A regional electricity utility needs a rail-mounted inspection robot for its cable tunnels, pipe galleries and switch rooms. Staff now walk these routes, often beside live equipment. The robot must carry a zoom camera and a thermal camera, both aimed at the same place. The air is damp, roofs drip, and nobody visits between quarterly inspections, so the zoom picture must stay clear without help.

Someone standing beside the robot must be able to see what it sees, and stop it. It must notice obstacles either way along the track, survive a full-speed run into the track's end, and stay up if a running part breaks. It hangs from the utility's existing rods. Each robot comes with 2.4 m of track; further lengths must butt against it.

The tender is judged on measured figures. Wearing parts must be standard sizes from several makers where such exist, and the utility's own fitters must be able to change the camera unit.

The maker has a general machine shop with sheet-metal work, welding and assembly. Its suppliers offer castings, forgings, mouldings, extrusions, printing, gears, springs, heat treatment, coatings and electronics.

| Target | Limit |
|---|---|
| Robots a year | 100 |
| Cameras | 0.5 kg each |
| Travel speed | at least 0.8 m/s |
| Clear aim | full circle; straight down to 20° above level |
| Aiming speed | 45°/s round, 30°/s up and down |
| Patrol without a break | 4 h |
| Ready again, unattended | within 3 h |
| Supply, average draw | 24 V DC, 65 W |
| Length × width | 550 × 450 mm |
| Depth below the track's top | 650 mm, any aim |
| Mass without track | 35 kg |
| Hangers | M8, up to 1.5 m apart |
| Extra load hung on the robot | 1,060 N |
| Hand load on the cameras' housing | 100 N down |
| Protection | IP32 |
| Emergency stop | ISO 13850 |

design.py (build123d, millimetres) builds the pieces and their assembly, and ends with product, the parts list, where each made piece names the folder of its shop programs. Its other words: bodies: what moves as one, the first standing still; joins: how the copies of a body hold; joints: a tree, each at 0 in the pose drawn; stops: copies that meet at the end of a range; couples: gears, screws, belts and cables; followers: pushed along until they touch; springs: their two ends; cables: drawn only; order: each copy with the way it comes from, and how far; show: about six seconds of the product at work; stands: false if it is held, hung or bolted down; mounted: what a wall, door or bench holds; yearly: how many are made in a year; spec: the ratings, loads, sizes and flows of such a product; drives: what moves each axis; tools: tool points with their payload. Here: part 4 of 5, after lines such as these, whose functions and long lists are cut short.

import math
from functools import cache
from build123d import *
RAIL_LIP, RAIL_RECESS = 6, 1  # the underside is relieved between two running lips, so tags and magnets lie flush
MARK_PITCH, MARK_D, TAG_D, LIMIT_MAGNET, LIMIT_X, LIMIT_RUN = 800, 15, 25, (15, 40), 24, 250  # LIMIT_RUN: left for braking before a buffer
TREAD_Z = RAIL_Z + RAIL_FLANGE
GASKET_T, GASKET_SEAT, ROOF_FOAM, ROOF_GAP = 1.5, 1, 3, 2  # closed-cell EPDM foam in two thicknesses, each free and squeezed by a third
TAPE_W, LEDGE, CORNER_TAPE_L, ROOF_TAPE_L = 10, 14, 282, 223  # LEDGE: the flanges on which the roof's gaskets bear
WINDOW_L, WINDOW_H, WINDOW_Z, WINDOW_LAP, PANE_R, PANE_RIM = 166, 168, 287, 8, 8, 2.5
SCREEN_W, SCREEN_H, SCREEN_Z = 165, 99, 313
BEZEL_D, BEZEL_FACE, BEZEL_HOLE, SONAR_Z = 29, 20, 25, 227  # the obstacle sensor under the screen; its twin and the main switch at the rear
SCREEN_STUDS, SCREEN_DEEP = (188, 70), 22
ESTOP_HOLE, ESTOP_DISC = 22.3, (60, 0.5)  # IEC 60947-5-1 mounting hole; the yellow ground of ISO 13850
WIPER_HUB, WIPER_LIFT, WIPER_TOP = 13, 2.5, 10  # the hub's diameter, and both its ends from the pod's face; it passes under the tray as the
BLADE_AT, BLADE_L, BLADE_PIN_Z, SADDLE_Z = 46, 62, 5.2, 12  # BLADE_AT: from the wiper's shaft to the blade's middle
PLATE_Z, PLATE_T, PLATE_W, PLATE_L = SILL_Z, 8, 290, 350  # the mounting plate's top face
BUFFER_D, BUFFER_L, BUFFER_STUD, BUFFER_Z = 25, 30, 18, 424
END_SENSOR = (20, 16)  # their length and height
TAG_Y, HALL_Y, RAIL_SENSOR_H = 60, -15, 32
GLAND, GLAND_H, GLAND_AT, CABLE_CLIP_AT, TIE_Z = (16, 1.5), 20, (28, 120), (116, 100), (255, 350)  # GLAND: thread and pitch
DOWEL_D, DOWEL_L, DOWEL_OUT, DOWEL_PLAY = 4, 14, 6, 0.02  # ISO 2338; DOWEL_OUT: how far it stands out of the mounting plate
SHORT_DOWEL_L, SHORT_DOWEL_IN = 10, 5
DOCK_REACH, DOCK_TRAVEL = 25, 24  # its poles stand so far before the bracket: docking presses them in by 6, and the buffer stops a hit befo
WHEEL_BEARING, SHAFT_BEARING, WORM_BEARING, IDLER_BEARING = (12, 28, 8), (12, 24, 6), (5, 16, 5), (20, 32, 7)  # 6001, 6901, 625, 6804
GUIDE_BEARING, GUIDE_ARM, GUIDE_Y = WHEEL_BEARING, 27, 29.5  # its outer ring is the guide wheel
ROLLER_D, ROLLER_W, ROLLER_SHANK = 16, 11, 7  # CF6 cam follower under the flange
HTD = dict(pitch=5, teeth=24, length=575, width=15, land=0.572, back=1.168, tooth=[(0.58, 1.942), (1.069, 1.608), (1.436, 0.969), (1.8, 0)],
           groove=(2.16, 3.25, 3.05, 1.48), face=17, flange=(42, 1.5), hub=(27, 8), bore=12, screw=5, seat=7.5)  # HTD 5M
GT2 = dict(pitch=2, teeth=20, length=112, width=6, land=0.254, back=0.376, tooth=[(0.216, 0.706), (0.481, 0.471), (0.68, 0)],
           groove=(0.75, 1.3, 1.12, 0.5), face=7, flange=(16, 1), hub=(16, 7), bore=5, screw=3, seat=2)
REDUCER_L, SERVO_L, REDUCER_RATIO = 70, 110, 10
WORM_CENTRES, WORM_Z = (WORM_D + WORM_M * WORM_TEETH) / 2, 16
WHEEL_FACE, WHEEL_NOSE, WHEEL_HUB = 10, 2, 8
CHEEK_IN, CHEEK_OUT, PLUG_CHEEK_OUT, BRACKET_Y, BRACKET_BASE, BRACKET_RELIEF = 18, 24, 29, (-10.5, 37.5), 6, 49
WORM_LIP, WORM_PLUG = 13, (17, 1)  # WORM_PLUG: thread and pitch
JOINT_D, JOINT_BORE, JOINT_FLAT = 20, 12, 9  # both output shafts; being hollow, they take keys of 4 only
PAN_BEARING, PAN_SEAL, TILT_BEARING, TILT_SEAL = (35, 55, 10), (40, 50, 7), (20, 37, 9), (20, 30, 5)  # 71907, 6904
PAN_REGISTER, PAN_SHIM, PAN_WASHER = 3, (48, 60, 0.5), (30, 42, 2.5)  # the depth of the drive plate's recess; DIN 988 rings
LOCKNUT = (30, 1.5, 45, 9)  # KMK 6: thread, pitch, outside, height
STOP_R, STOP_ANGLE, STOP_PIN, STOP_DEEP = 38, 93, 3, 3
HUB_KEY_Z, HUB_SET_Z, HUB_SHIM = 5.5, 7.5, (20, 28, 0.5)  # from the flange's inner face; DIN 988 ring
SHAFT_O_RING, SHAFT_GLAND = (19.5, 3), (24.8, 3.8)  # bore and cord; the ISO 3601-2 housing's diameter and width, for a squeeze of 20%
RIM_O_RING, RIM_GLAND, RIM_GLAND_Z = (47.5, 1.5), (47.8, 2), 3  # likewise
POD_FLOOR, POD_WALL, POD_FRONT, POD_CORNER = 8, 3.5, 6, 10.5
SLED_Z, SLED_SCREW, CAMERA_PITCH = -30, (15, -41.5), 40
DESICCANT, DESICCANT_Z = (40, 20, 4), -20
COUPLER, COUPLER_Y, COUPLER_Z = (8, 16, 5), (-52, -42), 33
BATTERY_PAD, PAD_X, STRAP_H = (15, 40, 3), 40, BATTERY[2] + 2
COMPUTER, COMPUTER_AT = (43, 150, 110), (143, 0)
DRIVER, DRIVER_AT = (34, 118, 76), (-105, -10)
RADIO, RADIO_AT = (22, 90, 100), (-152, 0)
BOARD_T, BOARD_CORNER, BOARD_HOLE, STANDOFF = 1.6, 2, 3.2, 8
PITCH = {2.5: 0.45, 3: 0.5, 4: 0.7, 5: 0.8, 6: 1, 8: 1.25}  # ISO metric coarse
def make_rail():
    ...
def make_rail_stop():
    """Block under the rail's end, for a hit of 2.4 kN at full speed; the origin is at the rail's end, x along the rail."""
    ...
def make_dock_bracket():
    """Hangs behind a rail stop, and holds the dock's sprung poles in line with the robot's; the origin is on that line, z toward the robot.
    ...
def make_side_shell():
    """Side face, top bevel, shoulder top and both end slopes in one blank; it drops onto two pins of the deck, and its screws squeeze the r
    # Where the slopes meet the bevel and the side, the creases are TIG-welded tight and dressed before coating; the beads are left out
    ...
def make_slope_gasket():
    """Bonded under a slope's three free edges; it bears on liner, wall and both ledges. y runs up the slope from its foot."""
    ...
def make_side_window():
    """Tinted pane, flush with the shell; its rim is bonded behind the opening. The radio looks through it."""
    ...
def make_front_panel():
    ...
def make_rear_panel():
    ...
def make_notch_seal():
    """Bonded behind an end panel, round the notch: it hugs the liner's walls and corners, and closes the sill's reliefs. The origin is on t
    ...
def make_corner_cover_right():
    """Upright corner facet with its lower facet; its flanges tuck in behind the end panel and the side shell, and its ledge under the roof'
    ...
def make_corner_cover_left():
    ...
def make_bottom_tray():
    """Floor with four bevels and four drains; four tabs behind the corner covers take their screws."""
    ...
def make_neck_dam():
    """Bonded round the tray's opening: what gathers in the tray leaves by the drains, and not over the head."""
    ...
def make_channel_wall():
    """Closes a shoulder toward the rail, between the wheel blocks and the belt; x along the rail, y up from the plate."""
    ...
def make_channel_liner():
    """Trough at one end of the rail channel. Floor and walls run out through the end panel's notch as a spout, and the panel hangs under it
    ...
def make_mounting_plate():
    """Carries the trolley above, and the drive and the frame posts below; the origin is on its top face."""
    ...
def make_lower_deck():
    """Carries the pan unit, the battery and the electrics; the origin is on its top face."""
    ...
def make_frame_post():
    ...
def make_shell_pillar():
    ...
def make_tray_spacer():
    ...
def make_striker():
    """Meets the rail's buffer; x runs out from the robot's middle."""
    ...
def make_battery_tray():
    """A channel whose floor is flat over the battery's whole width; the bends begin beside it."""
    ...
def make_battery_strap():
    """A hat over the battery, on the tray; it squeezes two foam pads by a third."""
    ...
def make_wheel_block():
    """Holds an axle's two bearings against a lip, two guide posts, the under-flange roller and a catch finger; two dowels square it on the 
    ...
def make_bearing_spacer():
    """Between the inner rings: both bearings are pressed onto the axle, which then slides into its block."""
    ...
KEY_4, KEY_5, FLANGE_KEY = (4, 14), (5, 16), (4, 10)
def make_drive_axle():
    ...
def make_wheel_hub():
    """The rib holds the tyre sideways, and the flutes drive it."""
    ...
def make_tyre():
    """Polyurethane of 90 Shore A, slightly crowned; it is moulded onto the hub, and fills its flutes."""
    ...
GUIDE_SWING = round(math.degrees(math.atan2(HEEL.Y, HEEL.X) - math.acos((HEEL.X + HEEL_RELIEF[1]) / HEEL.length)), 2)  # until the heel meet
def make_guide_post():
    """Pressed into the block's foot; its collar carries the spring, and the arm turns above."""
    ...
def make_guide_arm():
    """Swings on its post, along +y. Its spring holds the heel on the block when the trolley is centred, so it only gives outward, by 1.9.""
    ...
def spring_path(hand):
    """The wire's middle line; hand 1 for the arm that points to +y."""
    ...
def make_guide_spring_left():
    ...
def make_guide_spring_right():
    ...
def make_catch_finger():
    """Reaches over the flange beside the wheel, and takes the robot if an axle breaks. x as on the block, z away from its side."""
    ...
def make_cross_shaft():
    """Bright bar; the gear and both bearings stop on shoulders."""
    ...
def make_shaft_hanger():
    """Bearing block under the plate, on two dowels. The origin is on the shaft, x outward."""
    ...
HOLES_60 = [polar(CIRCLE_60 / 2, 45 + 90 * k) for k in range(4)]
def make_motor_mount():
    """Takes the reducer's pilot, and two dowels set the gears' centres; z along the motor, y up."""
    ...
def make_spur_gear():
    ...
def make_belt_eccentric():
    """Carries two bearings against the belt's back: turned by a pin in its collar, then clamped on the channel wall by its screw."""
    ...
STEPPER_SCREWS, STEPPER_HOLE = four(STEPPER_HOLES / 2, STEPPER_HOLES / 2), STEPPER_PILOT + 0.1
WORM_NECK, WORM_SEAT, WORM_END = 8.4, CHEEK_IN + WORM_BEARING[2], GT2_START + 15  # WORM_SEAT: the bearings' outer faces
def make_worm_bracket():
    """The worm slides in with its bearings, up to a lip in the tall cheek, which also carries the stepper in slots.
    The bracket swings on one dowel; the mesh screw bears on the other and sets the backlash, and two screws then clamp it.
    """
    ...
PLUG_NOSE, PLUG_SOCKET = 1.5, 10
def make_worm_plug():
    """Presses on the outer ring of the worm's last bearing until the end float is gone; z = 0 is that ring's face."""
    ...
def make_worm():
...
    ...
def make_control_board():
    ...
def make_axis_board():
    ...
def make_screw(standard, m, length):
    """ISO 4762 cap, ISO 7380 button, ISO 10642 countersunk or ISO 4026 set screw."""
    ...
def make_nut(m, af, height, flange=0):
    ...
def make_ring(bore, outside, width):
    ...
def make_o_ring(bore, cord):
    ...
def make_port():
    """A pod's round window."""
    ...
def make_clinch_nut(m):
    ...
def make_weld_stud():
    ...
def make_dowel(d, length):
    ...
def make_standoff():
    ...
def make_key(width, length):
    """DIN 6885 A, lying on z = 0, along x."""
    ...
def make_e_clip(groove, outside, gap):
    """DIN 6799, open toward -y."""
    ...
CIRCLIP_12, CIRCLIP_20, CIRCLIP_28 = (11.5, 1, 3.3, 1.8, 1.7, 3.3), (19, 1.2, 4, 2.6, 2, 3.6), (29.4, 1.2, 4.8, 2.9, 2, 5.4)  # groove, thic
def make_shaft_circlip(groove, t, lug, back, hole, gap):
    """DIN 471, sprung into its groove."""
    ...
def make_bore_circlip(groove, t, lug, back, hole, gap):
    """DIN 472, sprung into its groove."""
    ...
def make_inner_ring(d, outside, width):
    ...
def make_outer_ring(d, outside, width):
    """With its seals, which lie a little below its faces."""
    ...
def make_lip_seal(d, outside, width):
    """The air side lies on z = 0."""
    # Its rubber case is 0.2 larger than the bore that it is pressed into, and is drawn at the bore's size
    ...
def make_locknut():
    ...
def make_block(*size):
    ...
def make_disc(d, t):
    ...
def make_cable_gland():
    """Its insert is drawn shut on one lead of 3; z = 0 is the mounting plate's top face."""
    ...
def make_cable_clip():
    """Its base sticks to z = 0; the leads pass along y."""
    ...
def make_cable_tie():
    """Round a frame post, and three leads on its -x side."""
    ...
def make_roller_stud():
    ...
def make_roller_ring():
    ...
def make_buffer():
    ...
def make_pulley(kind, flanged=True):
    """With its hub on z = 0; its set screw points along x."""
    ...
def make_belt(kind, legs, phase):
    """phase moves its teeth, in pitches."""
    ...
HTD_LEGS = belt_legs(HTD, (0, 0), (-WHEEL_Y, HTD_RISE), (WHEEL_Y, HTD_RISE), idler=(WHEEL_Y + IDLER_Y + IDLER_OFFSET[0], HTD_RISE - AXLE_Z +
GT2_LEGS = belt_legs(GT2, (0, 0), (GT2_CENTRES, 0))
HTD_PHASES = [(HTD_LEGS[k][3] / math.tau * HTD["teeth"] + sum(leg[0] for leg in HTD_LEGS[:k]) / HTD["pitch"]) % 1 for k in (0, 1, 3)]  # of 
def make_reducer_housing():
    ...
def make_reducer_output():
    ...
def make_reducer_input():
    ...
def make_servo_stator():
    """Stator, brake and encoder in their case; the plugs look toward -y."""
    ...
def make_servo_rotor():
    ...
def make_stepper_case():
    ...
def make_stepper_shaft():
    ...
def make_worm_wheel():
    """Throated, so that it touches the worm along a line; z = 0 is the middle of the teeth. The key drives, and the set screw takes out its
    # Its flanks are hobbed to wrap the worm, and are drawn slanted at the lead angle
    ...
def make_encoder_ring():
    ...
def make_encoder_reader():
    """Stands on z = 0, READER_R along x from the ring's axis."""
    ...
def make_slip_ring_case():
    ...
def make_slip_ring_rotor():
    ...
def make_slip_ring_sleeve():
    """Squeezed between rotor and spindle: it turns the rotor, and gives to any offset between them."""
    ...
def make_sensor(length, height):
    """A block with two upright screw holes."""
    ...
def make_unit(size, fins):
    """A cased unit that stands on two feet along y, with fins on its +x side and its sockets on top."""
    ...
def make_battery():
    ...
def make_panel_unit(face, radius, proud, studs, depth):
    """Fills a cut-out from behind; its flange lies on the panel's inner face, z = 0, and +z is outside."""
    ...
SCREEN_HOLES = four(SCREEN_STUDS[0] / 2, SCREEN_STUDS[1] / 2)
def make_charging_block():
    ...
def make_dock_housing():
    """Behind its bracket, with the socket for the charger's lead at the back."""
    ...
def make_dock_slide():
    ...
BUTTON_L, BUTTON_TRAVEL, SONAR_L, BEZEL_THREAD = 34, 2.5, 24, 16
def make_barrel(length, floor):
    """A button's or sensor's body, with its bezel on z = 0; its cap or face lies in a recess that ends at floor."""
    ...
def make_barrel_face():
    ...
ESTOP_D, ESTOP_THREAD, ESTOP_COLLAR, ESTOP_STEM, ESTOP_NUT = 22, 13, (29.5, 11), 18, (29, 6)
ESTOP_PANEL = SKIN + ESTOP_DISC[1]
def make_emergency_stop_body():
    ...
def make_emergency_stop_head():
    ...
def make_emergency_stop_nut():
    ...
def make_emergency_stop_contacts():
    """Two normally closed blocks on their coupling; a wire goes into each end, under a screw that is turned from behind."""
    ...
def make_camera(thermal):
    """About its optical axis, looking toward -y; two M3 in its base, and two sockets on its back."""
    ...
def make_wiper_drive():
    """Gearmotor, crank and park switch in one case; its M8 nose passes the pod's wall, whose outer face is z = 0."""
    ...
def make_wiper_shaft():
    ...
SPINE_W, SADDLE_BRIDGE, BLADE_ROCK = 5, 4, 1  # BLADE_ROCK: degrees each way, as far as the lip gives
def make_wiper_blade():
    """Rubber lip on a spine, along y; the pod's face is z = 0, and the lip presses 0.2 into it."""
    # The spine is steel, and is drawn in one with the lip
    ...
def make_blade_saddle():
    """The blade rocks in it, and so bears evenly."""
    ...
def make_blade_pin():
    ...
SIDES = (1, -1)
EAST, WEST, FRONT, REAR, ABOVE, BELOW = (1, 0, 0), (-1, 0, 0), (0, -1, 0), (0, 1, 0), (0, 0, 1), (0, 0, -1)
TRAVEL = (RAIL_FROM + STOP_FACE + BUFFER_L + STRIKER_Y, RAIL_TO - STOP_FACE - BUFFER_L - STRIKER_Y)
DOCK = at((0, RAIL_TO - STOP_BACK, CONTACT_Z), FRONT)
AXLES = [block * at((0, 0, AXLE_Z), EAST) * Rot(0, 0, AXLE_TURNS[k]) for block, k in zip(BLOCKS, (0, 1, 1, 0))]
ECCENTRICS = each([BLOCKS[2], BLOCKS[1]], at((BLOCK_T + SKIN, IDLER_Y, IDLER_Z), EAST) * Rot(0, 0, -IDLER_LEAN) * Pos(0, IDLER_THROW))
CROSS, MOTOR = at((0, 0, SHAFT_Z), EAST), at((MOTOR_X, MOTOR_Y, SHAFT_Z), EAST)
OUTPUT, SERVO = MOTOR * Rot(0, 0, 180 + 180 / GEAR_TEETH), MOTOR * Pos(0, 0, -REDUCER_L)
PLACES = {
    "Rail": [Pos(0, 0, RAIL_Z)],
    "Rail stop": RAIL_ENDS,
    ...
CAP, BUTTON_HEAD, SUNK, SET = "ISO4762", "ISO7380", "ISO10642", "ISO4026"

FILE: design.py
SCREWS = {
    "Rail stop screw": (SUNK, 6, 40), "Block screw": (CAP, 6, 20), "Wheel screw": (BUTTON_HEAD, 5, 10), "Guide screw": (CAP, 5, 25), "Finger screw": (CAP, 4, 8),
    "Striker screw": (CAP, 6, 16), "Hanger screw": (CAP, 6, 20), "Gear set screw": (SET, 4, 5), "Mount screw": (CAP, 6, 16), "Reducer screw": (CAP, 5, 20),
    "Servo screw": (CAP, 5, 16), "Travel pulley set screw": (SET, 5, 6), "Eccentric screw": (CAP, 5, 30), "Post foot screw": (CAP, 6, 16), "Post head screw": (CAP, 6, 20),
    "Pillar screw": (CAP, 4, 16), "Spacer screw": (CAP, 4, 12), "Tray screw": (BUTTON_HEAD, 4, 8), "Corner screw": (BUTTON_HEAD, 3, 6), "Liner screw": (BUTTON_HEAD, 4, 8),
    "Wall screw": (BUTTON_HEAD, 4, 8), "Sill screw": (BUTTON_HEAD, 4, 6), "Shell screw": (BUTTON_HEAD, 4, 8), "Bracket screw": (CAP, 4, 12), "Worm wheel set screw": (SET, 4, 6), "Stepper screw": (CAP, 3, 10),
    "Worm pulley set screw": (SET, 3, 6), "Reader screw": (CAP, 3, 20), "Housing screw": (CAP, 6, 20), "Neck screw": (SUNK, 5, 12), "Bridge screw": (CAP, 4, 8),
    "Slip ring screw": (CAP, 3, 6), "Roof screw": (SUNK, 3, 20), "Head cover screw": (BUTTON_HEAD, 3, 6), "Flange set screw": (SET, 4, 5), "Pod screw": (CAP, 4, 8),
    "Sled screw": (CAP, 3, 8), "Camera screw": (CAP, 3, 6), "Pod cover screw": (SUNK, 3, 10), "Wiper set screw": (SET, 3, 4), "Blade screw": (BUTTON_HEAD, 2.5, 4),
    "Strap screw": (CAP, 4, 8), "Unit screw": (CAP, 4, 6), "Board screw": (CAP, 3, 6), "End sensor screw": (CAP, 3, 25), "Rail sensor screw": (CAP, 3, 40),
    "Dock bracket screw": (CAP, 4, 12), "Dock screw": (CAP, 4, 8), "Mesh screw": (SET, 3, 6), "Arm screw": (BUTTON_HEAD, 2.5, 6), "Head screw": (CAP, 5, 20),
}


if __name__ == "__main__":
    assembly = Compound(children=[
        *[place * piece for piece in [make_rail()] for place in PLACES["Rail"]],  # Rail
        *[place * piece for piece in [make_rail_stop()] for place in PLACES["Rail stop"]],  # Rail stop
        *[place * piece for piece in [make_buffer()] for place in PLACES["Buffer"]],  # Buffer
        *[place * piece for piece in [make_block(*LIMIT_MAGNET, RAIL_RECESS)] for place in PLACES["Limit magnet"]],  # Limit magnet
        *[place * piece for piece in [make_block(*LIMIT_MAGNET, RAIL_RECESS)] for place in PLACES["Reset magnet"]],  # Reset magnet
        *[place * piece for piece in [make_disc(MARK_D, RAIL_RECESS)] for place in PLACES["Mark magnet"]],  # Mark magnet
        *[place * piece for piece in [make_disc(TAG_D, RAIL_RECESS)] for place in PLACES["Rail tag"]],  # Rail tag
        *[place * piece for piece in [make_dock_bracket()] for place in PLACES["Dock bracket"]],  # Dock bracket
        *[place * piece for piece in [make_dock_housing()] for place in PLACES["Dock"]],  # Dock housing
        *[place * piece for piece in [make_dock_slide()] for place in PLACES["Dock"]],  # Dock slide
        *[place * piece for piece in [make_mounting_plate()] for place in PLACES["Mounting plate"]],  # Mounting plate
        *[place * piece for piece in [make_dowel(DOWEL_D, DOWEL_L)] for place in PLACES["Plate dowel"]],  # Plate dowel
        *[place * piece for piece in [make_wheel_block()] for place in PLACES["Wheel block"]],  # Wheel block
        *[place * piece for piece in [make_inner_ring(*WHEEL_BEARING)] for place in PLACES["Wheel bearing"]],  # Wheel bearing inner ring
        *[place * piece for piece in [make_outer_ring(*WHEEL_BEARING)] for place in PLACES["Wheel bearing"]],  # Wheel bearing outer ring
        *[place * piece for piece in [make_bearing_spacer()] for place in PLACES["Bearing spacer"]],  # Bearing spacer
        *[place * piece for piece in [make_bore_circlip(*CIRCLIP_28)] for place in PLACES["Bore circlip"]],  # Bore circlip
        *[place * piece for piece in [make_drive_axle()] for place in PLACES["Drive axle"]],  # Drive axle
        *[place * piece for piece in [make_shaft_circlip(*CIRCLIP_12)] for place in PLACES["Axle circlip"]],  # Axle circlip
        *[place * piece for piece in [make_key(*KEY_4)] for place in PLACES["Wheel key"]],  # Wheel key
        *[place * piece for piece in [make_wheel_hub()] for place in PLACES["Wheel hub"]],  # Wheel hub
        *[place * piece for piece in [make_tyre()] for place in PLACES["Tyre"]],  # Tyre
        *[place * piece for piece in [make_ring(5.3, 15, 1)] for place in PLACES["Wheel washer"]],  # Wheel washer
        *[place * piece for piece in [make_roller_stud()] for place in PLACES["Under-roller"]],  # Under-roller stud
        *[place * piece for piece in [make_roller_ring()] for place in PLACES["Under-roller"]],  # Under-roller ring
        *[place * piece for piece in [make_guide_post()] for place in PLACES["Guide post"]],  # Guide post
        *[place * piece for piece in [make_guide_spring_left()] for place in PLACES["Guide spring left"]],  # Guide spring left
        *[place * piece for piece in [make_guide_spring_right()] for place in PLACES["Guide spring right"]],  # Guide spring right
        *[place * piece for piece in [make_guide_arm()] for place in PLACES["Guide arm"]],  # Guide arm
        *[place * piece for piece in [make_e_clip(6, 12, 5.3)] for place in PLACES["Guide clip"]],  # Guide clip
        *[place * piece for piece in [make_inner_ring(*GUIDE_BEARING)] for place in PLACES["Guide bearing"]],  # Guide bearing inner ring
        *[place * piece for piece in [make_outer_ring(*GUIDE_BEARING)] for place in PLACES["Guide bearing"]],  # Guide bearing outer ring
        *[place * piece for piece in [make_ring(5.3, 15, 1)] for place in PLACES["Guide washer"]],  # Guide washer
        *[place * piece for piece in [make_catch_finger()] for place in PLACES["Catch finger"]],  # Catch finger
        *[place * piece for piece in [make_striker()] for place in PLACES["Striker"]],  # Striker
        *[place * piece for piece in [make_cross_shaft()] for place in PLACES["Cross shaft"]],  # Cross shaft
        *[place * piece for piece in [make_shaft_hanger()] for place in PLACES["Shaft hanger"]],  # Shaft hanger
        *[place * piece for piece in [make_inner_ring(*SHAFT_BEARING)] for place in PLACES["Shaft bearing"]],  # Shaft bearing inner ring
        *[place * piece for piece in [make_outer_ring(*SHAFT_BEARING)] for place in PLACES["Shaft bearing"]],  # Shaft bearing outer ring
        *[place * piece for piece in [make_spur_gear()] for place in PLACES["Spur gear"]],  # Spur gear
        *[place * piece for piece in [make_key(*KEY_5)] for place in PLACES["Gear key"]],  # Gear key
        *[place * piece for piece in [make_motor_mount()] for place in PLACES["Motor mount"]],  # Motor mount
        *[place * piece for piece in [make_reducer_housing()] for place in PLACES["Reducer housing"]],  # Reducer housing
        *[place * piece for piece in [make_reducer_output()] for place in PLACES["Reducer output"]],  # Reducer output
        *[place * piece for piece in [make_reducer_input()] for place in PLACES["Reducer input"]],  # Reducer input
        *[place * piece for piece in [make_servo_stator()] for place in PLACES["Servo"]],  # Servo stator
        *[place * piece for piece in [make_servo_rotor()] for place in PLACES["Servo"]],  # Servo rotor
        *[place * piece for piece in [make_key(*KEY_5)] for place in PLACES["Servo key"]],  # Servo key
        *[place * piece for piece in [make_pulley(HTD)] for place in PLACES["Axle pulley"]],  # Axle pulley
        *[place * piece for piece in [make_pulley(HTD, flanged=False)] for place in PLACES["Shaft pulley"]],  # Shaft pulley
        *[place * piece for piece in [make_key(*KEY_4)] for place in PLACES["Pulley key"]],  # Pulley key
        *[place * piece for piece in [make_belt(HTD, HTD_LEGS, HTD_PHASES[0])] for place in PLACES["Travel belt"]],  # Travel belt
        *[place * piece for piece in [make_belt_eccentric()] for place in PLACES["Belt eccentric"]],  # Belt eccentric
        *[place * piece for piece in [make_inner_ring(*IDLER_BEARING)] for place in PLACES["Idler bearing"]],  # Idler bearing inner ring
        *[place * piece for piece in [make_outer_ring(*IDLER_BEARING)] for place in PLACES["Idler bearing"]],  # Idler bearing outer ring
        *[place * piece for piece in [make_ring(5.3, 15, 1)] for place in PLACES["Eccentric washer"]],  # Eccentric washer
        *[place * piece for piece in [make_lower_deck()] for place in PLACES["Lower deck"]],  # Lower deck
        *[place * piece for piece in [make_dowel(DOWEL_D, SHORT_DOWEL_L)] for place in PLACES["Deck pin"]],  # Deck pin
        *[place * piece for piece in [make_frame_post()] for place in PLACES["Frame post"]],  # Frame post
        *[place * piece for piece in [make_shell_pillar()] for place in PLACES["Shell pillar"]],  # Shell pillar
        *[place * piece for piece in [make_tray_spacer()] for place in PLACES["Tray spacer"]],  # Tray spacer
        *[place * piece for piece in [make_bottom_tray()] for place in PLACES["Bottom tray"]],  # Bottom tray
        *[place * piece for piece in [make_neck_dam()] for place in PLACES["Neck dam"]],  # Neck dam
        *[place * piece for piece in [make_clinch_nut(3)] for place in PLACES["Tray nut"]],  # Tray nut
        *[place * piece for piece in [make_channel_liner()] for place in PLACES["Channel liner"]],  # Channel liner
        *[place * piece for piece in [make_channel_wall()] for place in PLACES["Channel wall"]],  # Channel wall
        *[place * piece for piece in [make_clinch_nut(4)] for place in PLACES["Liner nut"]],  # Liner nut
        *[place * piece for piece in [make_front_panel()] for place in PLACES["Front panel"]],  # Front panel
        *[place * piece for piece in [make_rear_panel()] for place in PLACES["Rear panel"]],  # Rear panel
        *[place * piece for piece in [make_notch_seal()] for place in PLACES["Notch seal"]],  # Notch seal
        *[place * piece for piece in [make_corner_cover_right()] for place in PLACES["Corner cover right"]],  # Corner cover right
        *[place * piece for piece in [make_corner_cover_left()] for place in PLACES["Corner cover left"]],  # Corner cover left
        *[place * piece for piece in [make_weld_stud()] for place in PLACES["Corner stud"]],  # Corner stud
        *[place * piece for piece in [make_nut(4, 7, 4.6, 10)] for place in PLACES["Corner nut"]],  # Corner nut
        *[place * piece for piece in [make_weld_stud()] for place in PLACES["Unit stud"]],  # Unit stud
        *[place * piece for piece in [make_nut(4, 7, 4.6, 10)] for place in PLACES["Unit nut"]],  # Unit nut
        *[place * piece for piece in [make_side_shell()] for place in PLACES["Side shell"]],  # Side shell
        *[place * piece for piece in [make_slope_gasket()] for place in PLACES["Slope gasket"]],  # Slope gasket
        *[place * piece for piece in [make_block(TAPE_W, ROOF_TAPE_L, ROOF_FOAM)] for place in PLACES["Roof tape"]],  # Roof tape
        *[place * piece for piece in [make_block(TAPE_W, CORNER_TAPE_L, GASKET_T)] for place in PLACES["Corner tape"]],  # Corner tape
        *[place * piece for piece in [make_side_window()] for place in PLACES["Side window"]],  # Side window
        *[place * piece for piece in [make_worm_bracket()] for place in PLACES["Worm bracket"]],  # Worm bracket
        *[place * piece for piece in [make_dowel(DOWEL_D, SHORT_DOWEL_L)] for place in PLACES["Bracket dowel"]],  # Bracket dowel
        *[place * piece for piece in [make_worm()] for place in PLACES["Worm"]],  # Worm
        *[place * piece for piece in [make_inner_ring(*WORM_BEARING)] for place in PLACES["Worm bearing"]],  # Worm bearing inner ring
        *[place * piece for piece in [make_outer_ring(*WORM_BEARING)] for place in PLACES["Worm bearing"]],  # Worm bearing outer ring
        *[place * piece for piece in [make_worm_plug()] for place in PLACES["Worm plug"]],  # Worm plug
        *[place * piece for piece in [make_worm_wheel()] for place in PLACES["Worm wheel"]],  # Worm wheel
        *[place * piece for piece in [make_key(*KEY_4)] for place in PLACES["Worm wheel key"]],  # Worm wheel key
        *[place * piece for piece in [make_stepper_case()] for place in PLACES["Stepper"]],  # Stepper case
        *[place * piece for piece in [make_stepper_shaft()] for place in PLACES["Stepper"]],  # Stepper shaft
        *[place * piece for piece in [make_pulley(GT2)] for place in PLACES["Worm pulley"]],  # Worm pulley
        *[place * piece for piece in [make_belt(GT2, GT2_LEGS, 0.5)] for place in PLACES["Worm belt"]],  # Worm belt
        *[place * piece for piece in [make_encoder_ring()] for place in PLACES["Encoder ring"]],  # Encoder ring
        *[place * piece for piece in [make_encoder_reader()] for place in PLACES["Encoder reader"]],  # Encoder reader
        *[place * piece for piece in [make_pan_housing()] for place in PLACES["Pan housing"]],  # Pan housing

        *[place * piece for piece in [make_lip_seal(*PAN_SEAL)] for place in PLACES["Pan seal"]],  # Pan seal
        *[place * piece for piece in [make_inner_ring(*PAN_BEARING)] for place in PLACES["Pan bearing"]],  # Pan bearing inner ring
        *[place * piece for piece in [make_outer_ring(*PAN_BEARING)] for place in PLACES["Pan bearing"]],  # Pan bearing outer ring
        *[place * piece for piece in [make_ring(*PAN_SHIM)] for place in PLACES["Pan shim"]],  # Pan shim
        *[place * piece for piece in [make_drive_plate()] for place in PLACES["Drive plate"]],  # Drive plate
        *[place * piece for piece in [make_pan_spindle()] for place in PLACES["Pan spindle"]],  # Pan spindle
        *[place * piece for piece in [make_neck_plate()] for place in PLACES["Neck plate"]],  # Neck plate
        *[place * piece for piece in [make_dowel(DOWEL_D, SHORT_DOWEL_L)] for place in PLACES["Neck dowel"]],  # Neck dowel
        *[place * piece for piece in [make_ring(*PAN_WASHER)] for place in PLACES["Pan washer"]],  # Pan washer
        *[place * piece for piece in [make_locknut()] for place in PLACES["Locknut"]],  # Locknut
        *[place * piece for piece in [make_shaft_circlip(*CIRCLIP_20)] for place in PLACES["Spindle circlip"]],  # Spindle circlip
        *[place * piece for piece in [make_dowel(DOWEL_D, SHORT_DOWEL_L)] for place in PLACES["Bridge dowel"]],  # Bridge dowel
        *[place * piece for piece in [make_slip_ring_bridge()] for place in PLACES["Slip ring bridge"]],  # Slip ring bridge
        *[place * piece for piece in [make_slip_ring_case()] for place in PLACES["Slip ring"]],  # Slip ring case
        *[place * piece for piece in [make_slip_ring_rotor()] for place in PLACES["Slip ring"]],  # Slip ring rotor
        *[place * piece for piece in [make_slip_ring_sleeve()] for place in PLACES["Slip ring sleeve"]],  # Slip ring sleeve
        *[place * piece for piece in [make_head_base_plate()] for place in PLACES["Head base plate"]],  # Head base plate
        *[place * piece for piece in [make_head_side_plate_right()] for place in PLACES["Head side plate right"]],  # Head side plate right
        *[place * piece for piece in [make_head_side_plate_left()] for place in PLACES["Head side plate left"]],  # Head side plate left
        *[place * piece for piece in [make_lip_seal(*TILT_SEAL)] for place in PLACES["Tilt seal"]],  # Tilt seal
        *[place * piece for piece in [make_inner_ring(*TILT_BEARING)] for place in PLACES["Tilt bearing"]],  # Tilt bearing inner ring
        *[place * piece for piece in [make_outer_ring(*TILT_BEARING)] for place in PLACES["Tilt bearing"]],  # Tilt bearing outer ring
        *[place * piece for piece in [make_head_cover()] for place in PLACES["Head cover"]],  # Head cover
        *[place * piece for piece in [make_head_gasket()] for place in PLACES["Head gasket"]],  # Head gasket
        *[place * piece for piece in [make_block(*COUPLER)] for place in PLACES["Lead coupler"]],  # Lead coupler
        *[place * piece for piece in [make_tilt_shaft()] for place in PLACES["Tilt shaft"]],  # Tilt shaft
        *[place * piece for piece in [make_lead_guide()] for place in PLACES["Lead guide"]],  # Lead guide
        *[place * piece for piece in [make_tilt_flange()] for place in PLACES["Tilt flange"]],  # Tilt flange
        *[place * piece for piece in [make_key(*FLANGE_KEY)] for place in PLACES["Flange key"]],  # Flange key
        *[place * piece for piece in [make_o_ring(*RIM_O_RING)] for place in PLACES["Rim O-ring"]],  # Rim O-ring
        *[place * piece for piece in [make_o_ring(*SHAFT_O_RING)] for place in PLACES["Shaft O-ring"]],  # Shaft O-ring
        *[place * piece for piece in [make_ring(*HUB_SHIM)] for place in PLACES["Flange shim"]],  # Flange shim
        *[place * piece for piece in [make_shaft_circlip(*CIRCLIP_20)] for place in PLACES["Tilt circlip"]],  # Tilt circlip
        *[place * piece for piece in [make_camera_pod()] for place in PLACES["Camera pod"]],  # Camera pod
        *[place * piece for piece in [make_thermal_pod()] for place in PLACES["Thermal pod"]],  # Thermal pod
        *[place * piece for piece in [make_dowel(STOP_PIN, 10)] for place in PLACES["Stop pin"]],  # Stop pin
        *[place * piece for piece in [make_port()] for place in PLACES["Camera window"]],  # Camera window
        *[place * piece for piece in [make_port()] for place in PLACES["Thermal window"]],  # Thermal window
        *[place * piece for piece in [make_camera_sled()] for place in PLACES["Camera sled"]],  # Camera sled
        *[place * piece for piece in [make_camera(False)] for place in PLACES["Zoom camera"]],  # Zoom camera
        *[place * piece for piece in [make_camera(True)] for place in PLACES["Thermal camera"]],  # Thermal camera
        *[place * piece for piece in [make_pod_gasket()] for place in PLACES["Pod gasket"]],  # Pod gasket
        *[place * piece for piece in [make_pod_cover_right()] for place in PLACES["Pod cover right"]],  # Pod cover right
        *[place * piece for piece in [make_pod_cover_left()] for place in PLACES["Pod cover left"]],  # Pod cover left
        *[place * piece for piece in [make_block(*DESICCANT)] for place in PLACES["Desiccant"]],  # Desiccant
        *[place * piece for piece in [make_wiper_drive()] for place in PLACES["Wiper drive"]],  # Wiper drive
        *[place * piece for piece in [make_wiper_shaft()] for place in PLACES["Wiper drive"]],  # Wiper shaft
        *[place * piece for piece in [make_ring(8, 11, 2)] for place in PLACES["Wiper nut"]],  # Wiper nut
        *[place * piece for piece in [make_wiper_hub()] for place in PLACES["Wiper hub"]],  # Wiper hub
        *[place * piece for piece in [make_wiper_arm()] for place in PLACES["Wiper arm"]],  # Wiper arm
        *[place * piece for piece in [make_wiper_blade()] for place in PLACES["Wiper blade"]],  # Wiper blade
        *[place * piece for piece in [make_blade_saddle()] for place in PLACES["Wiper blade"]],  # Blade saddle
        *[place * piece for piece in [make_blade_pin()] for place in PLACES["Blade pin"]],  # Blade pin
        *[place * piece for piece in [make_battery_tray()] for place in PLACES["Battery tray"]],  # Battery tray
        *[place * piece for piece in [make_battery()] for place in PLACES["Battery"]],  # Battery
        *[place * piece for piece in [make_block(*BATTERY_PAD)] for place in PLACES["Battery pad"]],  # Battery pad
        *[place * piece for piece in [make_battery_strap()] for place in PLACES["Battery strap"]],  # Battery strap
        *[place * piece for piece in [make_unit(COMPUTER, 15)] for place in PLACES["Computer"]],  # Computer
        *[place * piece for piece in [make_unit(DRIVER, 12)] for place in PLACES["Servo driver"]],  # Servo driver
        *[place * piece for piece in [make_unit(RADIO, 0)] for place in PLACES["Radio"]],  # Radio
        *[place * piece for piece in [make_standoff()] for place in PLACES["Standoff"]],  # Standoff
        *[place * piece for piece in [make_control_board()] for place in PLACES["Control board"]],  # Control board
        *[place * piece for piece in [make_axis_board()] for place in PLACES["Axis board"]],  # Axis board
        *[place * piece for piece in [make_panel_unit((SCREEN_W, SCREEN_H), PANE_R, 0, SCREEN_HOLES, SCREEN_DEEP)] for place in PLACES["Screen"]],  # Screen
        *[place * piece for piece in [make_charging_block()] for place in PLACES["Charging block"]],  # Charging block
        *[place * piece for piece in [make_emergency_stop_body()] for place in PLACES["Emergency stop"]],  # Emergency stop body
        *[place * piece for piece in [make_emergency_stop_head()] for place in PLACES["Emergency stop"]],  # Emergency stop head
        *[place * piece for piece in [make_emergency_stop_nut()] for place in PLACES["Emergency stop"]],  # Emergency stop nut
        *[place * piece for piece in [make_emergency_stop_contacts()] for place in PLACES["Emergency stop"]],  # Emergency stop contacts
        *[place * piece for piece in [make_ring(ESTOP_HOLE, *ESTOP_DISC)] for place in PLACES["Emergency stop disc"]],  # Emergency stop disc
        *[place * piece for piece in [make_barrel(BUTTON_L, -BUTTON_TRAVEL)] for place in PLACES["Main switch"]],  # Main switch body
        *[place * piece for piece in [make_barrel_face()] for place in PLACES["Main switch"]],  # Main switch cap
        *[place * piece for piece in [make_nut(BEZEL_HOLE, 30, 3.5)] for place in PLACES["Button nut"]],  # Button nut
        *[place * piece for piece in [make_barrel(SONAR_L, 0)] for place in PLACES["Obstacle sensor"]],  # Obstacle sensor
        *[place * piece for piece in [make_barrel_face()] for place in PLACES["Obstacle sensor"]],  # Obstacle sensor face
        *[place * piece for piece in [make_nut(BEZEL_HOLE, 30, 3.5)] for place in PLACES["Sensor nut"]],  # Sensor nut
        *[place * piece for piece in [make_sensor(*END_SENSOR)] for place in PLACES["Limit switch"]],  # Limit switch
        *[place * piece for piece in [make_sensor(40, RAIL_SENSOR_H)] for place in PLACES["Tag reader"]],  # Tag reader
        *[place * piece for piece in [make_sensor(14, RAIL_SENSOR_H)] for place in PLACES["Hall sensor"]],  # Hall sensor
        *[place * piece for piece in [make_cable_gland()] for place in PLACES["Cable gland"]],  # Cable gland
        *[place * piece for piece in [make_cable_clip()] for place in PLACES["Cable clip"]],  # Cable clip
        *[place * piece for piece in [make_cable_tie()] for place in PLACES["Cable tie"]],  # Cable tie
        *[place * make_screw(*SCREWS["Rail stop screw"]) for place in PLACES["Rail stop screw"]],  # Rail stop screw
        *[place * make_screw(*SCREWS["Block screw"]) for place in PLACES["Block screw"]],  # Block screw
        *[place * make_screw(*SCREWS["Wheel screw"]) for place in PLACES["Wheel screw"]],  # Wheel screw
        *[place * make_screw(*SCREWS["Guide screw"]) for place in PLACES["Guide screw"]],  # Guide screw
        *[place * make_screw(*SCREWS["Finger screw"]) for place in PLACES["Finger screw"]],  # Finger screw
        *[place * make_screw(*SCREWS["Striker screw"]) for place in PLACES["Striker screw"]],  # Striker screw
        *[place * make_screw(*SCREWS["Hanger screw"]) for place in PLACES["Hanger screw"]],  # Hanger screw
        *[place * make_screw(*SCREWS["Gear set screw"]) for place in PLACES["Gear set screw"]],  # Gear set screw
        *[place * make_screw(*SCREWS["Mount screw"]) for place in PLACES["Mount screw"]],  # Mount screw
        *[place * make_screw(*SCREWS["Reducer screw"]) for place in PLACES["Reducer screw"]],  # Reducer screw
        *[place * make_screw(*SCREWS["Servo screw"]) for place in PLACES["Servo screw"]],  # Servo screw
        *[place * make_screw(*SCREWS["Travel pulley set screw"]) for place in PLACES["Travel pulley set screw"]],  # Travel pulley set screw
        *[place * make_screw(*SCREWS["Eccentric screw"]) for place in PLACES["Eccentric screw"]],  # Eccentric screw
        *[place * make_screw(*SCREWS["Post foot screw"]) for place in PLACES["Post foot screw"]],  # Post foot screw
        *[place * make_screw(*SCREWS["Post head screw"]) for place in PLACES["Post head screw"]],  # Post head screw
        *[place * make_screw(*SCREWS["Pillar screw"]) for place in PLACES["Pillar screw"]],  # Pillar screw
        *[place * make_screw(*SCREWS["Spacer screw"]) for place in PLACES["Spacer screw"]],  # Spacer screw
        *[place * make_screw(*SCREWS["Tray screw"]) for place in PLACES["Tray screw"]],  # Tray screw
        *[place * make_screw(*SCREWS["Corner screw"]) for place in PLACES["Corner screw"]],  # Corner screw
        *[place * make_screw(*SCREWS["Liner screw"]) for place in PLACES["Liner screw"]],  # Liner screw
        *[place * make_screw(*SCREWS["Sill screw"]) for place in PLACES["Sill screw"]],  # Sill screw
        *[place * make_screw(*SCREWS["Wall screw"]) for place in PLACES["Wall screw"]],  # Wall screw
        *[place * make_screw(*SCREWS["Shell screw"]) for place in PLACES["Shell screw"]],  # Shell screw
        *[place * make_screw(*SCREWS["Bracket screw"]) for place in PLACES["Bracket screw"]],  # Bracket screw
        *[place * make_screw(*SCREWS["Worm wheel set screw"]) for place in PLACES["Worm wheel set screw"]],  # Worm wheel set screw
        *[place * make_screw(*SCREWS["Stepper screw"]) for place in PLACES["Stepper screw"]],  # Stepper screw
        *[place * make_screw(*SCREWS["Worm pulley set screw"]) for place in PLACES["Worm pulley set screw"]],  # Worm pulley set screw
        *[place * make_screw(*SCREWS["Reader screw"]) for place in PLACES["Reader screw"]],  # Reader screw
        *[place * make_screw(*SCREWS["Housing screw"]) for place in PLACES["Housing screw"]],  # Housing screw
        *[place * make_screw(*SCREWS["Neck screw"]) for place in PLACES["Neck screw"]],  # Neck screw
        *[place * make_screw(*SCREWS["Bridge screw"]) for place in PLACES["Bridge screw"]],  # Bridge screw
        *[place * make_screw(*SCREWS["Slip ring screw"]) for place in PLACES["Slip ring screw"]],  # Slip ring screw
        *[place * make_screw(*SCREWS["Roof screw"]) for place in PLACES["Roof screw"]],  # Roof screw
        *[place * make_screw(*SCREWS["Head cover screw"]) for place in PLACES["Head cover screw"]],  # Head cover screw
        *[place * make_screw(*SCREWS["Flange set screw"]) for place in PLACES["Flange set screw"]],  # Flange set screw
        *[place * make_screw(*SCREWS["Pod screw"]) for place in PLACES["Pod screw"]],  # Pod screw
        *[place * make_screw(*SCREWS["Sled screw"]) for place in PLACES["Sled screw"]],  # Sled screw
        *[place * make_screw(*SCREWS["Camera screw"]) for place in PLACES["Camera screw"]],  # Camera screw
        *[place * make_screw(*SCREWS["Pod cover screw"]) for place in PLACES["Pod cover screw"]],  # Pod cover screw
        *[place * make_screw(*SCREWS["Wiper set screw"]) for place in PLACES["Wiper set screw"]],  # Wiper set screw
        *[place * make_screw(*SCREWS["Blade screw"]) for place in PLACES["Blade screw"]],  # Blade screw
        *[place * make_screw(*SCREWS["Strap screw"]) for place in PLACES["Strap screw"]],  # Strap screw
        *[place * make_screw(*SCREWS["Unit screw"]) for place in PLACES["Unit screw"]],  # Unit screw
        *[place * make_screw(*SCREWS["Board screw"]) for place in PLACES["Board screw"]],  # Board screw
        *[place * make_screw(*SCREWS["End sensor screw"]) for place in PLACES["End sensor screw"]],  # End sensor screw
        *[place * make_screw(*SCREWS["Rail sensor screw"]) for place in PLACES["Rail sensor screw"]],  # Rail sensor screw
        *[place * make_screw(*SCREWS["Dock bracket screw"]) for place in PLACES["Dock bracket screw"]],  # Dock bracket screw
        *[place * make_screw(*SCREWS["Dock screw"]) for place in PLACES["Dock screw"]],  # Dock screw
        *[place * make_screw(*SCREWS["Mesh screw"]) for place in PLACES["Mesh screw"]],  # Mesh screw
        *[place * make_screw(*SCREWS["Arm screw"]) for place in PLACES["Arm screw"]],  # Arm screw
        *[place * make_screw(*SCREWS["Head screw"]) for place in PLACES["Head screw"]],  # Head screw
    ])


# ======================================================================================
# The product
# ======================================================================================
def every(*names):
    """All copies of these pieces; the parts of a bought unit stand at the unit's places."""
    return [f"{name}-{k + 1}" for name in names for k in range(len(PLACES[PART_OF.get(name, name)]))]


def share(k, shares, *names):
    """The k-th of so many equal shares of each piece's copies, counted from 0."""
    return [copy for name in names for copies in [every(name)] for copy in copies[k * len(copies) // shares:(k + 1) * len(copies) // shares]]


def rings(bearing):
    return f"{bearing} inner ring", f"{bearing} outer ring"


def spot(frame, x=0, y=0, z=0):
    return [round(v, 3) for v in (frame * Pos(x, y, z)).position]


def aim(frame, way=ABOVE):
    return [round(b - a, 3) for a, b in zip(frame.position, (frame * Pos(*way)).position)]


def thread(m, start, end, male=False, pitch=None):
    return {"male": male, "d": m, "pitch": pitch or PITCH[m], "from": list(start), "to": list(end)}


def bought(name, material, finish, grams, *threads, **more):
    return {"bought": name, "material": material, "finish": finish, "grams": grams, **({"threads": list(threads)} if threads else {}), **more}


def made(material, finish, *names, **more):
    return {name: {"folder": name.lower().replace(" ", "_"), "material": material, "finish": finish, **more} for name in names}


BEARINGS = {"Wheel bearing": "6001", "Shaft bearing": "6901", "Idler bearing": "6804", "Worm bearing": "625"}
PART_OF = {ring: bearing for bearing in (*BEARINGS, "Guide bearing", "Pan bearing", "Tilt bearing") for ring in rings(bearing)} | {
    "Under-roller stud": "Under-roller", "Under-roller ring": "Under-roller", "Servo stator": "Servo", "Servo rotor": "Servo", "Stepper case": "Stepper", "Stepper shaft": "Stepper",
    "Slip ring case": "Slip ring", "Slip ring rotor": "Slip ring", "Wiper shaft": "Wiper drive", **{f"Emergency stop {part}": "Emergency stop" for part in ("body", "head", "nut", "contacts")},
    "Main switch body": "Main switch", "Main switch cap": "Main switch", "Obstacle sensor face": "Obstacle sensor", "Dock housing": "Dock", "Dock slide": "Dock", "Blade saddle": "Wiper blade"}

SHEET, PLATE, STEEL, SHAFT_STEEL, STAINLESS = "aluminium 5052-H32", "aluminium 6061-T6", "mild steel S235", "alloy steel 42CrMo4", "stainless steel 303"
WHITE, GREY, SILVER, BLACK, BEZEL_GREY, FACE_GREY = "#f2f2f2 paint", "#58585a paint", "#c4c4c6 paint", "#1c1c1e anodised", "#4a4d52 paint", "#8b95a1 paint"
PALE_FOAM = "#d8d8d8 plastic"  # gaskets whose edge shows
ROLLER, REDUCER, SERVO_NAME = "cam follower CF6, 16 x 11, sealed", "planetary reducer 60 mm, 10:1, 15 N m, keyed shaft 14", "brushless servo motor 60 mm, 24 V 100 W, 3000 rpm, 0.32 N m, with encoder and power-off brake"
STEPPER, SLIP_RING_NAME = "hybrid stepper motor with plug, NEMA 17 x 34, D shaft 5, 1.2 A, 0.26 N m", "capsule slip ring, 18 ways, 2 A, two lines of 100 Mbit Ethernet"
WIPER_NAME, BLADE_NAME = "camera wiper gear motor 24 V 2 W, 0.2 N m, with crank, park switch and sealed nose", "camera wiper blade 62 long, silicone lip, on a pivoted saddle"
SONAR_NAME, DOCK_NAME = "ultrasonic obstacle sensor M25, 24 V, range 1.5 m, cone of 60 degrees", "sprung charging contact, 2 poles, 30 V 10 A, stroke 24, with a socket for the charger"
SWITCH_NAME = "panel push button 25 mm, latching, on-off, 16 A at 30 V DC, stainless"
ESTOP_NAME = "emergency stop button 22 mm, 40 mm head, twist release, 2 NC"  # IEC 60947-5-5: it latches, and its contacts are forced open
BARREL_THREAD = thread(BEZEL_HOLE, (0, 0, 0), (0, 0, -BEZEL_THREAD), True, 1.5)
ENCODER = "absolute magnetic ring encoder, bore 20, 17 bit, SPI, 5 V"
MAGNET_NAME = "self-adhesive neodymium block magnet 40 x 15 x 1, N35, epoxy-coated, magnetised through its thickness, {} pole on the free face"
KEY_NAME = "parallel key DIN6885 A {0} x {0} x {1}, steel C45"
SCREW_FINISH = {name: "stainless steel" for name in ("Tray screw", "Corner screw", "Sill screw", "Shell screw", "Head cover screw", "Pod cover screw")} | {
    name: "blackened stainless steel" for name in ("Arm screw", "Blade screw", "Wiper set screw")}  # A2, outside

pieces = {
    **made("aluminium 6063-T6", "#606062 anodised", "Rail"),
    **made(SHEET, WHITE, "Side shell", "Front panel", "Rear panel", "Bottom tray"),
    **made(SHEET, GREY, "Corner cover right", "Corner cover left"),
    **made(SHEET, BLACK, "Channel liner", "Channel wall"),
    **made(SHEET, SILVER, "Head cover"),
    **made(SHEET, "aluminium", "Battery tray", "Battery strap", "Slip ring bridge", "Camera sled"),
    **made(PLATE, BLACK, "Mounting plate", "Wheel block", "Wiper hub", "Rail stop", "Dock bracket", "Striker"),
    **made(PLATE, SILVER, "Head base plate", "Head side plate right", "Head side plate left", "Camera pod", "Thermal pod", "Pod cover right", "Pod cover left"),
    **made(PLATE, "aluminium", "Lower deck", "Drive plate", "Frame post", "Shell pillar", "Tray spacer", "Wheel hub", "Bearing spacer", "Guide arm", "Shaft hanger", "Motor mount", "Pan housing", "Neck plate", "Tilt flange"),
    **made(PLATE, "aluminium", "Worm bracket", threads=[thread(WORM_PLUG[0], (-PLUG_CHEEK_OUT, 0, WORM_Z), (-WORM_SEAT, 0, WORM_Z), pitch=WORM_PLUG[1])]),
    **made("brass C360", "brass", "Worm plug", threads=[thread(WORM_PLUG[0], (0, 0, PLUG_NOSE), (0, 0, PLUG_CHEEK_OUT - WORM_SEAT), True, WORM_PLUG[1])]),
    **made(STEEL, "blackened steel", "Catch finger"),
    **made(SHAFT_STEEL, "blackened steel", "Drive axle", "Cross shaft", "Spur gear"),
    **made("case-hardening steel 16MnCr5", "bright steel", "Worm"),
    **made(STAINLESS, "stainless steel", "Guide post", "Belt eccentric", "Pan spindle", "Tilt shaft"),
    **made("spring steel", "spring steel", "Guide spring left", "Guide spring right"),
    **made("stainless spring steel 301", "blackened stainless steel", "Wiper arm", flexible=True),
    **made("PA12", "white plastic", "Lead guide"),
    **made("TPU", "#7a2626 plastic", "Tyre"),
    **made("PC", "#404042 plastic", "Side window"),
    **made("foam", "black rubber", "Pod gasket", "Notch seal", "Neck dam"),
    **made("foam", PALE_FOAM, "Slope gasket", "Head gasket"),
    **made("FR4", "green plastic", "Control board", "Axis board"),
    **{name: {"bought": f"{standard} M{m}x{length}", **({"finish": SCREW_FINISH[name]} if name in SCREW_FINISH else {})} for name, (standard, m, length) in SCREWS.items()},
    **{ring: {"bought": f"BEARING {number}"} for bearing, number in BEARINGS.items() for ring in rings(bearing)},
    **{ring: bought("angular contact ball bearing 71907, sealed, 35 x 55 x 10", "bearing steel", "steel", grams) for ring, grams in zip(rings("Pan bearing"), (30, 45))},
    **{ring: bought("ball bearing 6904-2RS, 20 x 37 x 9", "bearing steel", "steel", grams) for ring, grams in zip(rings("Tilt bearing"), (13, 24))},
    **{ring: bought("ball bearing 6001-2RS, stainless, 12 x 28 x 8", "stainless steel", "stainless steel", grams) for ring, grams in zip(rings("Guide bearing"), (6, 16))},
    "Guide clip": {"bought": "DIN6799 6"},
    "Plate dowel": {"bought": f"ISO2338 {DOWEL_D}x{DOWEL_L}"},
    **{name: {"bought": f"ISO2338 {DOWEL_D}x{SHORT_DOWEL_L}"} for name in ("Deck pin", "Bracket dowel", "Bridge dowel", "Neck dowel")},
    **{name: {"bought": "ORING {}x{}".format(*size)} for name, size in (("Rim O-ring", RIM_O_RING), ("Shaft O-ring", SHAFT_O_RING))},
    "Stop pin": {"bought": "ISO2338 3x10"},
    "Tray nut": {"bought": "CLINCH M3"},
    "Liner nut": {"bought": "CLINCH M4"},
    "Buffer": bought("rubber stop buffer 25 x 30, 55 Shore A, one stud M6 x 18", "rubber", "black rubber", 28, thread(6, (0, 0, 0), (0, 0, -BUFFER_STUD), True)),
    "Limit magnet": bought(MAGNET_NAME.format("north"), "neodymium", GREY, 4.5),
    "Reset magnet": bought(MAGNET_NAME.format("south"), "neodymium", GREY, 4.5),
    "Mark magnet": bought("self-adhesive neodymium disc magnet 15 x 1, epoxy-coated", "neodymium", GREY, 1.3),
    "Rail tag": bought("self-adhesive passive RFID disc for metal, 25 x 1", "PET", "#58585a plastic", 1),
    "Battery pad": bought("self-adhesive EPDM foam pad 40 x 15 x 3", "foam", "black rubber", 0.3),
    "Roof tape": bought(f"self-adhesive soft EPDM foam tape {TAPE_W} x {ROOF_FOAM}, {ROOF_TAPE_L} long", "foam", PALE_FOAM, 1),
    "Corner tape": bought(f"self-adhesive soft EPDM foam tape {TAPE_W} x {GASKET_T}, {CORNER_TAPE_L} long", "foam", PALE_FOAM, 0.6),
    "Desiccant": bought("self-adhesive silica gel pad 40 x 20 x 4", "PET", "white plastic", 3),
    "Cable gland": bought("split cable gland M16 x 1.5, IP66, with insert for one lead of 3", "PA6", "black plastic", 5, thread(GLAND[0], (0, 0, 0), (0, 0, -PLATE_T), True, GLAND[1])),
    "Cable clip": bought("self-adhesive nylon cable clip 19 x 19", "PA6", "black plastic", 0.8),
    "Cable tie": bought("nylon cable tie, 3.6 wide, drawn closed round a post and its leads", "PA6", "black plastic", 0.5),
    "Bore circlip": bought("bore circlip DIN 472 28 x 1.2, groove 29.4 x 1.3", "spring steel", "blackened spring steel", 1.8),
    "Axle circlip": bought("shaft circlip DIN 471 12 x 1, groove 11.5 x 1.1", "spring steel", "blackened spring steel", 0.5),
    **{name: bought("shaft circlip DIN 471 20 x 1.2, groove 19 x 1.3", "spring steel", "blackened spring steel", 1.3) for name in ("Spindle circlip", "Tilt circlip")},
    **{name: bought(KEY_NAME.format(*KEY_4), "steel C45", "bright steel", 1.6) for name in ("Wheel key", "Pulley key", "Worm wheel key")},
    "Flange key": bought("parallel key DIN6885 A {0} x {0} x {1}, stainless A4".format(*FLANGE_KEY), "stainless steel 316", "stainless steel", 1.1),  # on the weather's side of the O-ring
    **{name: bought(KEY_NAME.format(*KEY_5), "steel C45", "bright steel", 2.9) for name in ("Gear key", "Servo key")},
    **{name: bought("large or penny washer ISO7093 M5, 15 x 1, zinc steel", "mild steel", "zinc steel", 1.2) for name in ("Wheel washer", "Guide washer", "Eccentric washer")},
    **{name: bought("capacitor-discharge weld stud ISO 13918 PT M4 x 10, AlMg3", "aluminium 5052", "aluminium", 0.4, thread(4, (0, 0, 1), (0, 0, 10), True)) for name in ("Corner stud", "Unit stud")},
    **{name: bought("serrated flange nut M4, class 8, zinc plated", "steel, class 8", "zinc steel", 1.5, thread(4, (0, 0, 0), (0, 0, 4.6))) for name in ("Corner nut", "Unit nut")},
    "Standoff": bought("male-female hexagon standoff M3 x 8 + 6, 5.5 across flats, brass", "brass", "brass", 1.8, thread(3, (0, 0, -0.75), (0, 0, -6), True), thread(3, (0, 0, STANDOFF), (0, 0, 2))),
    "Locknut": bought("bearing locknut KMK 6 with locking insert, M30 x 1.5, 45 x 9", "steel C45", "blackened steel", 54, thread(LOCKNUT[0], (0, 0, 0), (0, 0, LOCKNUT[3]), pitch=LOCKNUT[1])),
    "Pan washer": bought("support washer DIN 988 S 30 x 42 x 2.5", "spring steel", "bright steel", 13),
    "Pan shim": bought("shim ring DIN 988 48 x 60 x 0.5", "mild steel", "bright steel", 4),
    "Flange shim": bought("shim ring DIN 988 20 x 28 x 0.5", "mild steel", "bright steel", 1.2),
    "Worm wheel": bought("throated worm wheel, module 1, 50 teeth, right hand, bore 20 with keyway", "phosphor bronze", "bronze", 185, thread(4, (-JOINT_D / 2, 0, (WHEEL_FACE + WHEEL_HUB) / 2), (-16, 0, (WHEEL_FACE + WHEEL_HUB) / 2))),
    "Pan seal": bought("rotary shaft seal 40 x 50 x 7, type A, nbr", "rubber NBR", "black rubber", 9),
    "Tilt seal": bought("rotary shaft seal 20 x 30 x 5, type A, nbr", "rubber NBR", "black rubber", 4),
    "Under-roller stud": bought(ROLLER, "bearing steel", "blackened steel", 10, thread(6, (0, 0, -ROLLER_SHANK), (0, 0, -16), True)),
    "Under-roller ring": bought(ROLLER, "bearing steel", "steel", 9),
    "Reducer housing": bought(REDUCER, "steel", "steel", 820, *[thread(5, (x, y, z), (x, y, z - 12)) for x, y in HOLES_60 for z in (0, 12 - REDUCER_L)]),
    "Reducer output": bought(REDUCER, "steel", "steel", 115),
    "Reducer input": bought(REDUCER, "steel", "steel", 80),
    "Servo stator": bought(SERVO_NAME, "aluminium", "black paint", 960),
    "Servo rotor": bought(SERVO_NAME, "steel", "steel", 235),
    **{name: bought("timing pulley HTD 5M, 24 teeth, 15 mm belt, bore 12, keyway" + kind, "aluminium 6061", "aluminium", grams, thread(5, (7.8, 0, 4), (13.5, 0, 4)))
       for name, kind, grams in (("Axle pulley", "", 59), ("Shaft pulley", ", without flanges", 52))},
    "Worm pulley": bought("timing pulley GT2, 20 teeth, 6 mm belt, bore 5", "aluminium 6061", "aluminium", 6, thread(3, (2.5, 0, 3.5), (8, 0, 3.5))),
    "Travel belt": bought("timing belt round-tooth 5 mm, 15 wide, endless, 575 long, 115 teeth", "rubber", "black rubber", 33, flexible=True),
    "Worm belt": bought("timing belt round-tooth 2 mm, 6 wide, endless, 112 long, 56 teeth", "rubber", "black rubber", 0.8, flexible=True),
    "Stepper case": bought(STEPPER, "steel", "black paint", 215, *[thread(3, (x, y, 0), (x, y, -4.5)) for x, y in STEPPER_SCREWS]),
    "Stepper shaft": bought(STEPPER, "steel", "steel", 4.3),
    "Encoder ring": bought("magnetic ring on hub for " + ENCODER, "aluminium", "blackened steel", 35),
    "Encoder reader": bought("read head of " + ENCODER, "PBT-GF30", "black plastic", 8),
    "Slip ring case": bought(SLIP_RING_NAME, "PBT-GF30", "black plastic", 22),
    "Slip ring rotor": bought(SLIP_RING_NAME, "PBT-GF30", "black plastic", 3),
    "Slip ring sleeve": bought("silicone tube 7.5 x 12.5, 8 long", "silicone", "black rubber", 0.8),
    "Lead coupler": bought("wire-to-wire plug and socket, 4 poles at 1.25 mm, in a self-adhesive holder", "PA6", "white plastic", 0.7),
    "Camera window": bought("optical window 65 x 3, coated glass", "glass", "#161618 plastic", 25),
    "Thermal window": bought("infrared window 65 x 3, germanium, carbon-coated", "glass", "#161618 plastic", 53),
    "Zoom camera": bought("block camera 1080p, 30 x zoom, Ethernet, 12 V 5 W", "aluminium", "black paint", 330, *[thread(3, (0, s * CAMERA_PITCH / 2, SLED_Z), (0, s * CAMERA_PITCH / 2, SLED_Z + 6)) for s in SIDES]),
    "Thermal camera": bought("thermal camera core 640 x 512 with lens, Ethernet, 12 V 3 W", "aluminium", "black paint", 220, *[thread(3, (0, s * CAMERA_PITCH / 2, SLED_Z), (0, s * CAMERA_PITCH / 2, SLED_Z + 6)) for s in SIDES]),
    "Wiper drive": bought(WIPER_NAME, "zinc", "black paint", 55, thread(8, (0, 0, 2), (0, 0, -POD_FRONT), True, 0.75)),
    "Wiper shaft": bought(WIPER_NAME, "stainless steel", "stainless steel", 3, thread(WIPER_THREAD[0], (0, 0, WIPER_LIFT + WIPER_GRIP), (0, 0, WIPER_LIFT + WIPER_GRIP - WIPER_THREAD[1]))),
    "Wiper nut": bought("slotted round panel nut M8x0.75, 11 wide, 2 thick, brass", "brass", "black paint", 0.8, thread(8, (0, 0, 0), (0, 0, 2), pitch=0.75)),
    "Wiper blade": bought(BLADE_NAME, "silicone", "black rubber", 3),
    "Blade saddle": bought(BLADE_NAME, "zinc", "black paint", 2, thread(2.5, (0, 0, SADDLE_Z), (0, 0, SADDLE_Z - SADDLE_BRIDGE))),
    "Blade pin": bought(BLADE_NAME, "stainless steel", "stainless steel", 0.3),
    "Battery": bought("lithium iron phosphate battery pack 25.6 V 12 Ah, with protection board, thermistor and fuse", "ABS", "#23324a plastic", 3000),
    "Computer": bought("fanless industrial computer 24 V 15 W, with CAN and three Ethernet ports", "aluminium", "dark grey paint", 800),
    "Servo driver": bought("servo driver 24 V, 10 A, 20 A peak, CANopen, with brake output", "aluminium", "black paint", 300),
    "Radio": bought("industrial Wi-Fi client 12 V 4 W, with internal aerials", "aluminium", "grey paint", 220),
    "Screen": bought("panel touch screen 7 inch, 12 V 4 W, with gasket", "glass", "#0a0a0b plastic", 420),
    "Charging block": bought("charging contact block, 2 poles, 30 V 10 A", "PA6-GF30", "black plastic", 60),
    "Dock housing": bought(DOCK_NAME, "PA6-GF30", "black plastic", 70),
    "Dock slide": bought(DOCK_NAME, "PA6-GF30", "black plastic", 65),
    "Main switch body": bought(SWITCH_NAME, "stainless steel", BEZEL_GREY, 38, BARREL_THREAD),
    "Main switch cap": bought(SWITCH_NAME, "stainless steel", FACE_GREY, 5),
    "Emergency stop body": bought(ESTOP_NAME, "PA6", "black plastic", 14, thread(ESTOP_D, (0, 0, -ESTOP_THREAD), (0, 0, -0.5), True, 1.5)),
    "Emergency stop head": bought(ESTOP_NAME, "PA6", "red plastic", 14),
    "Emergency stop nut": bought(ESTOP_NAME, "PA6", "grey plastic", 4, thread(ESTOP_D, (0, 0, -ESTOP_PANEL - ESTOP_NUT[1]), (0, 0, -ESTOP_PANEL), pitch=1.5)),
    "Emergency stop contacts": bought(ESTOP_NAME, "PA6", "grey plastic", 28),
    "Emergency stop disc": bought("yellow backing disc 60 x 0.5, hole 22.3", "PVC", "yellow plastic", 1.7),
    **{name: bought("hex lock nut M25x1.5, 30 across flats, 3.5 high", "brass", "nickel", 9.5, thread(BEZEL_HOLE, (0, 0, 0), (0, 0, 3.5), pitch=1.5)) for name in ("Button nut", "Sensor nut")},
    "Obstacle sensor": bought(SONAR_NAME, "PBT-GF30", BEZEL_GREY, 20, BARREL_THREAD),
    "Obstacle sensor face": bought(SONAR_NAME, "aluminium", FACE_GREY, 2),
    "Limit switch": bought("bistable magnetic proximity switch 24 V, reed contact, normally closed, range 30 mm; at 2.5 mT a north pole opens it and a south pole closes it", "PBT-GF30", "black plastic", 20),
    "Tag reader": bought("RFID tag reader 13.56 MHz, 24 V, RS-485 with Modbus RTU", "PBT-GF30", "black plastic", 50),
    "Hall sensor": bought("Hall sensor 24 V, for the rail's magnets", "PBT-GF30", "black plastic", 18),
}

# ---- What moves ----
AXLE_COPIES = every("Drive axle")
AXES, RAIL_MARKS = ("pan", "tilt"), ("Limit magnet", "Reset magnet", "Mark magnet", "Rail tag")
PULLEY_COPIES, SIDE_PLATES = every("Axle pulley", "Shaft pulley"), every("Head side plate right", "Head side plate left")
bodies = {"rail": every("Rail", "Rail stop", "Rail stop screw", "Buffer", *RAIL_MARKS, "Dock bracket", "Dock bracket screw", "Dock housing", "Dock screw"), "carriage": [], "dock": every("Dock slide")}

joints = [{"name": "travel", "type": "slide", "on": "rail", "moves": "carriage", "at": [0, 0, TREAD_Z], "axis": list(REAR), "range": list(TRAVEL)},
          {"name": "dock", "type": "slide", "on": "rail", "moves": "dock", "at": spot(DOCK), "axis": list(REAR), "range": [0, DOCK_TRAVEL]}]
couples, springs = [], []


def hinge(name, on, frame, copies, way=ABOVE, **more):
    """A body, and its joint about the frame's axis."""
    bodies[name] = copies
    joints.append({"name": name, "type": "hinge", "on": on, "moves": name, "at": spot(frame), "axis": aim(frame, way), **more})


def pulley(k):
    return [PULLEY_COPIES[k], *share(k, 6, "Pulley key", "Travel pulley set screw")]


for k in range(4):
    hinge(f"wheel {k + 1}", "carriage", AXLES[k], [*share(k, 4, "Drive axle", "Wheel bearing inner ring", "Bearing spacer", "Axle circlip", "Wheel key", "Wheel hub", "Tyre", "Wheel washer", "Wheel screw"), *pulley(k)])
    hinge(f"under-roller {k + 1}", "carriage", PLACES["Under-roller"][k], share(k, 4, "Under-roller ring"))
couples.append({"follows": "wheel 1", "drive": "travel", "between": ["Rail-1", "Tyre-1"], "friction": True})
for k in range(8):
    arm, guide, hand = f"guide arm {k + 1}", f"guide wheel {k + 1}", SIDES[k % 2]
    spring = f"Guide spring {'left' if hand > 0 else 'right'}"
    hinge(arm, "carriage", PLACES["Guide arm"][k], share(k, 8, "Guide arm", "Guide bearing inner ring", "Guide washer", "Guide screw"), (0, 0, -hand), range=[0, GUIDE_SWING])
    hinge(guide, arm, PLACES["Guide bearing"][k], share(k, 8, "Guide bearing outer ring"))
    couples.append({"follows": guide, "drive": "travel", "between": ["Rail-1", f"Guide bearing outer ring-{k + 1}"], "friction": True})
    first, _, last = spring_path(hand)
    springs.append({"copy": f"{spring}-{k // 2 + 1}", "from": ["carriage", spot(PLACES[spring][k // 2], *first)], "to": [arm, spot(PLACES[spring][k // 2], *last)]})
for k in range(2):
    hinge(f"belt idler {k + 1}", "carriage", ECCENTRICS[k], share(k, 2, "Idler bearing outer ring"))
hinge("cross shaft", "carriage", CROSS, every("Cross shaft", "Shaft bearing inner ring") + share(0, 2, "Spur gear", "Gear key", "Gear set screw") + pulley(4) + pulley(5))
hinge("reducer output", "carriage", MOTOR, every("Reducer output") + share(1, 2, "Spur gear", "Gear key", "Gear set screw"))
hinge("servo rotor", "carriage", SERVO, every("Reducer input", "Servo rotor", "Servo key"))
couples += [{"follows": "cross shaft", "drive": "wheel 1", "between": ["Shaft pulley-1", "Axle pulley-1"], "belt": "Travel belt-1"},
            {"follows": "reducer output", "drive": "cross shaft", "ratio": -1, "between": ["Spur gear-2", "Spur gear-1"]},
            {"follows": "servo rotor", "drive": "reducer output", "ratio": REDUCER_RATIO, "between": ["Reducer input-1", "Reducer output-1"], "unit": True}]
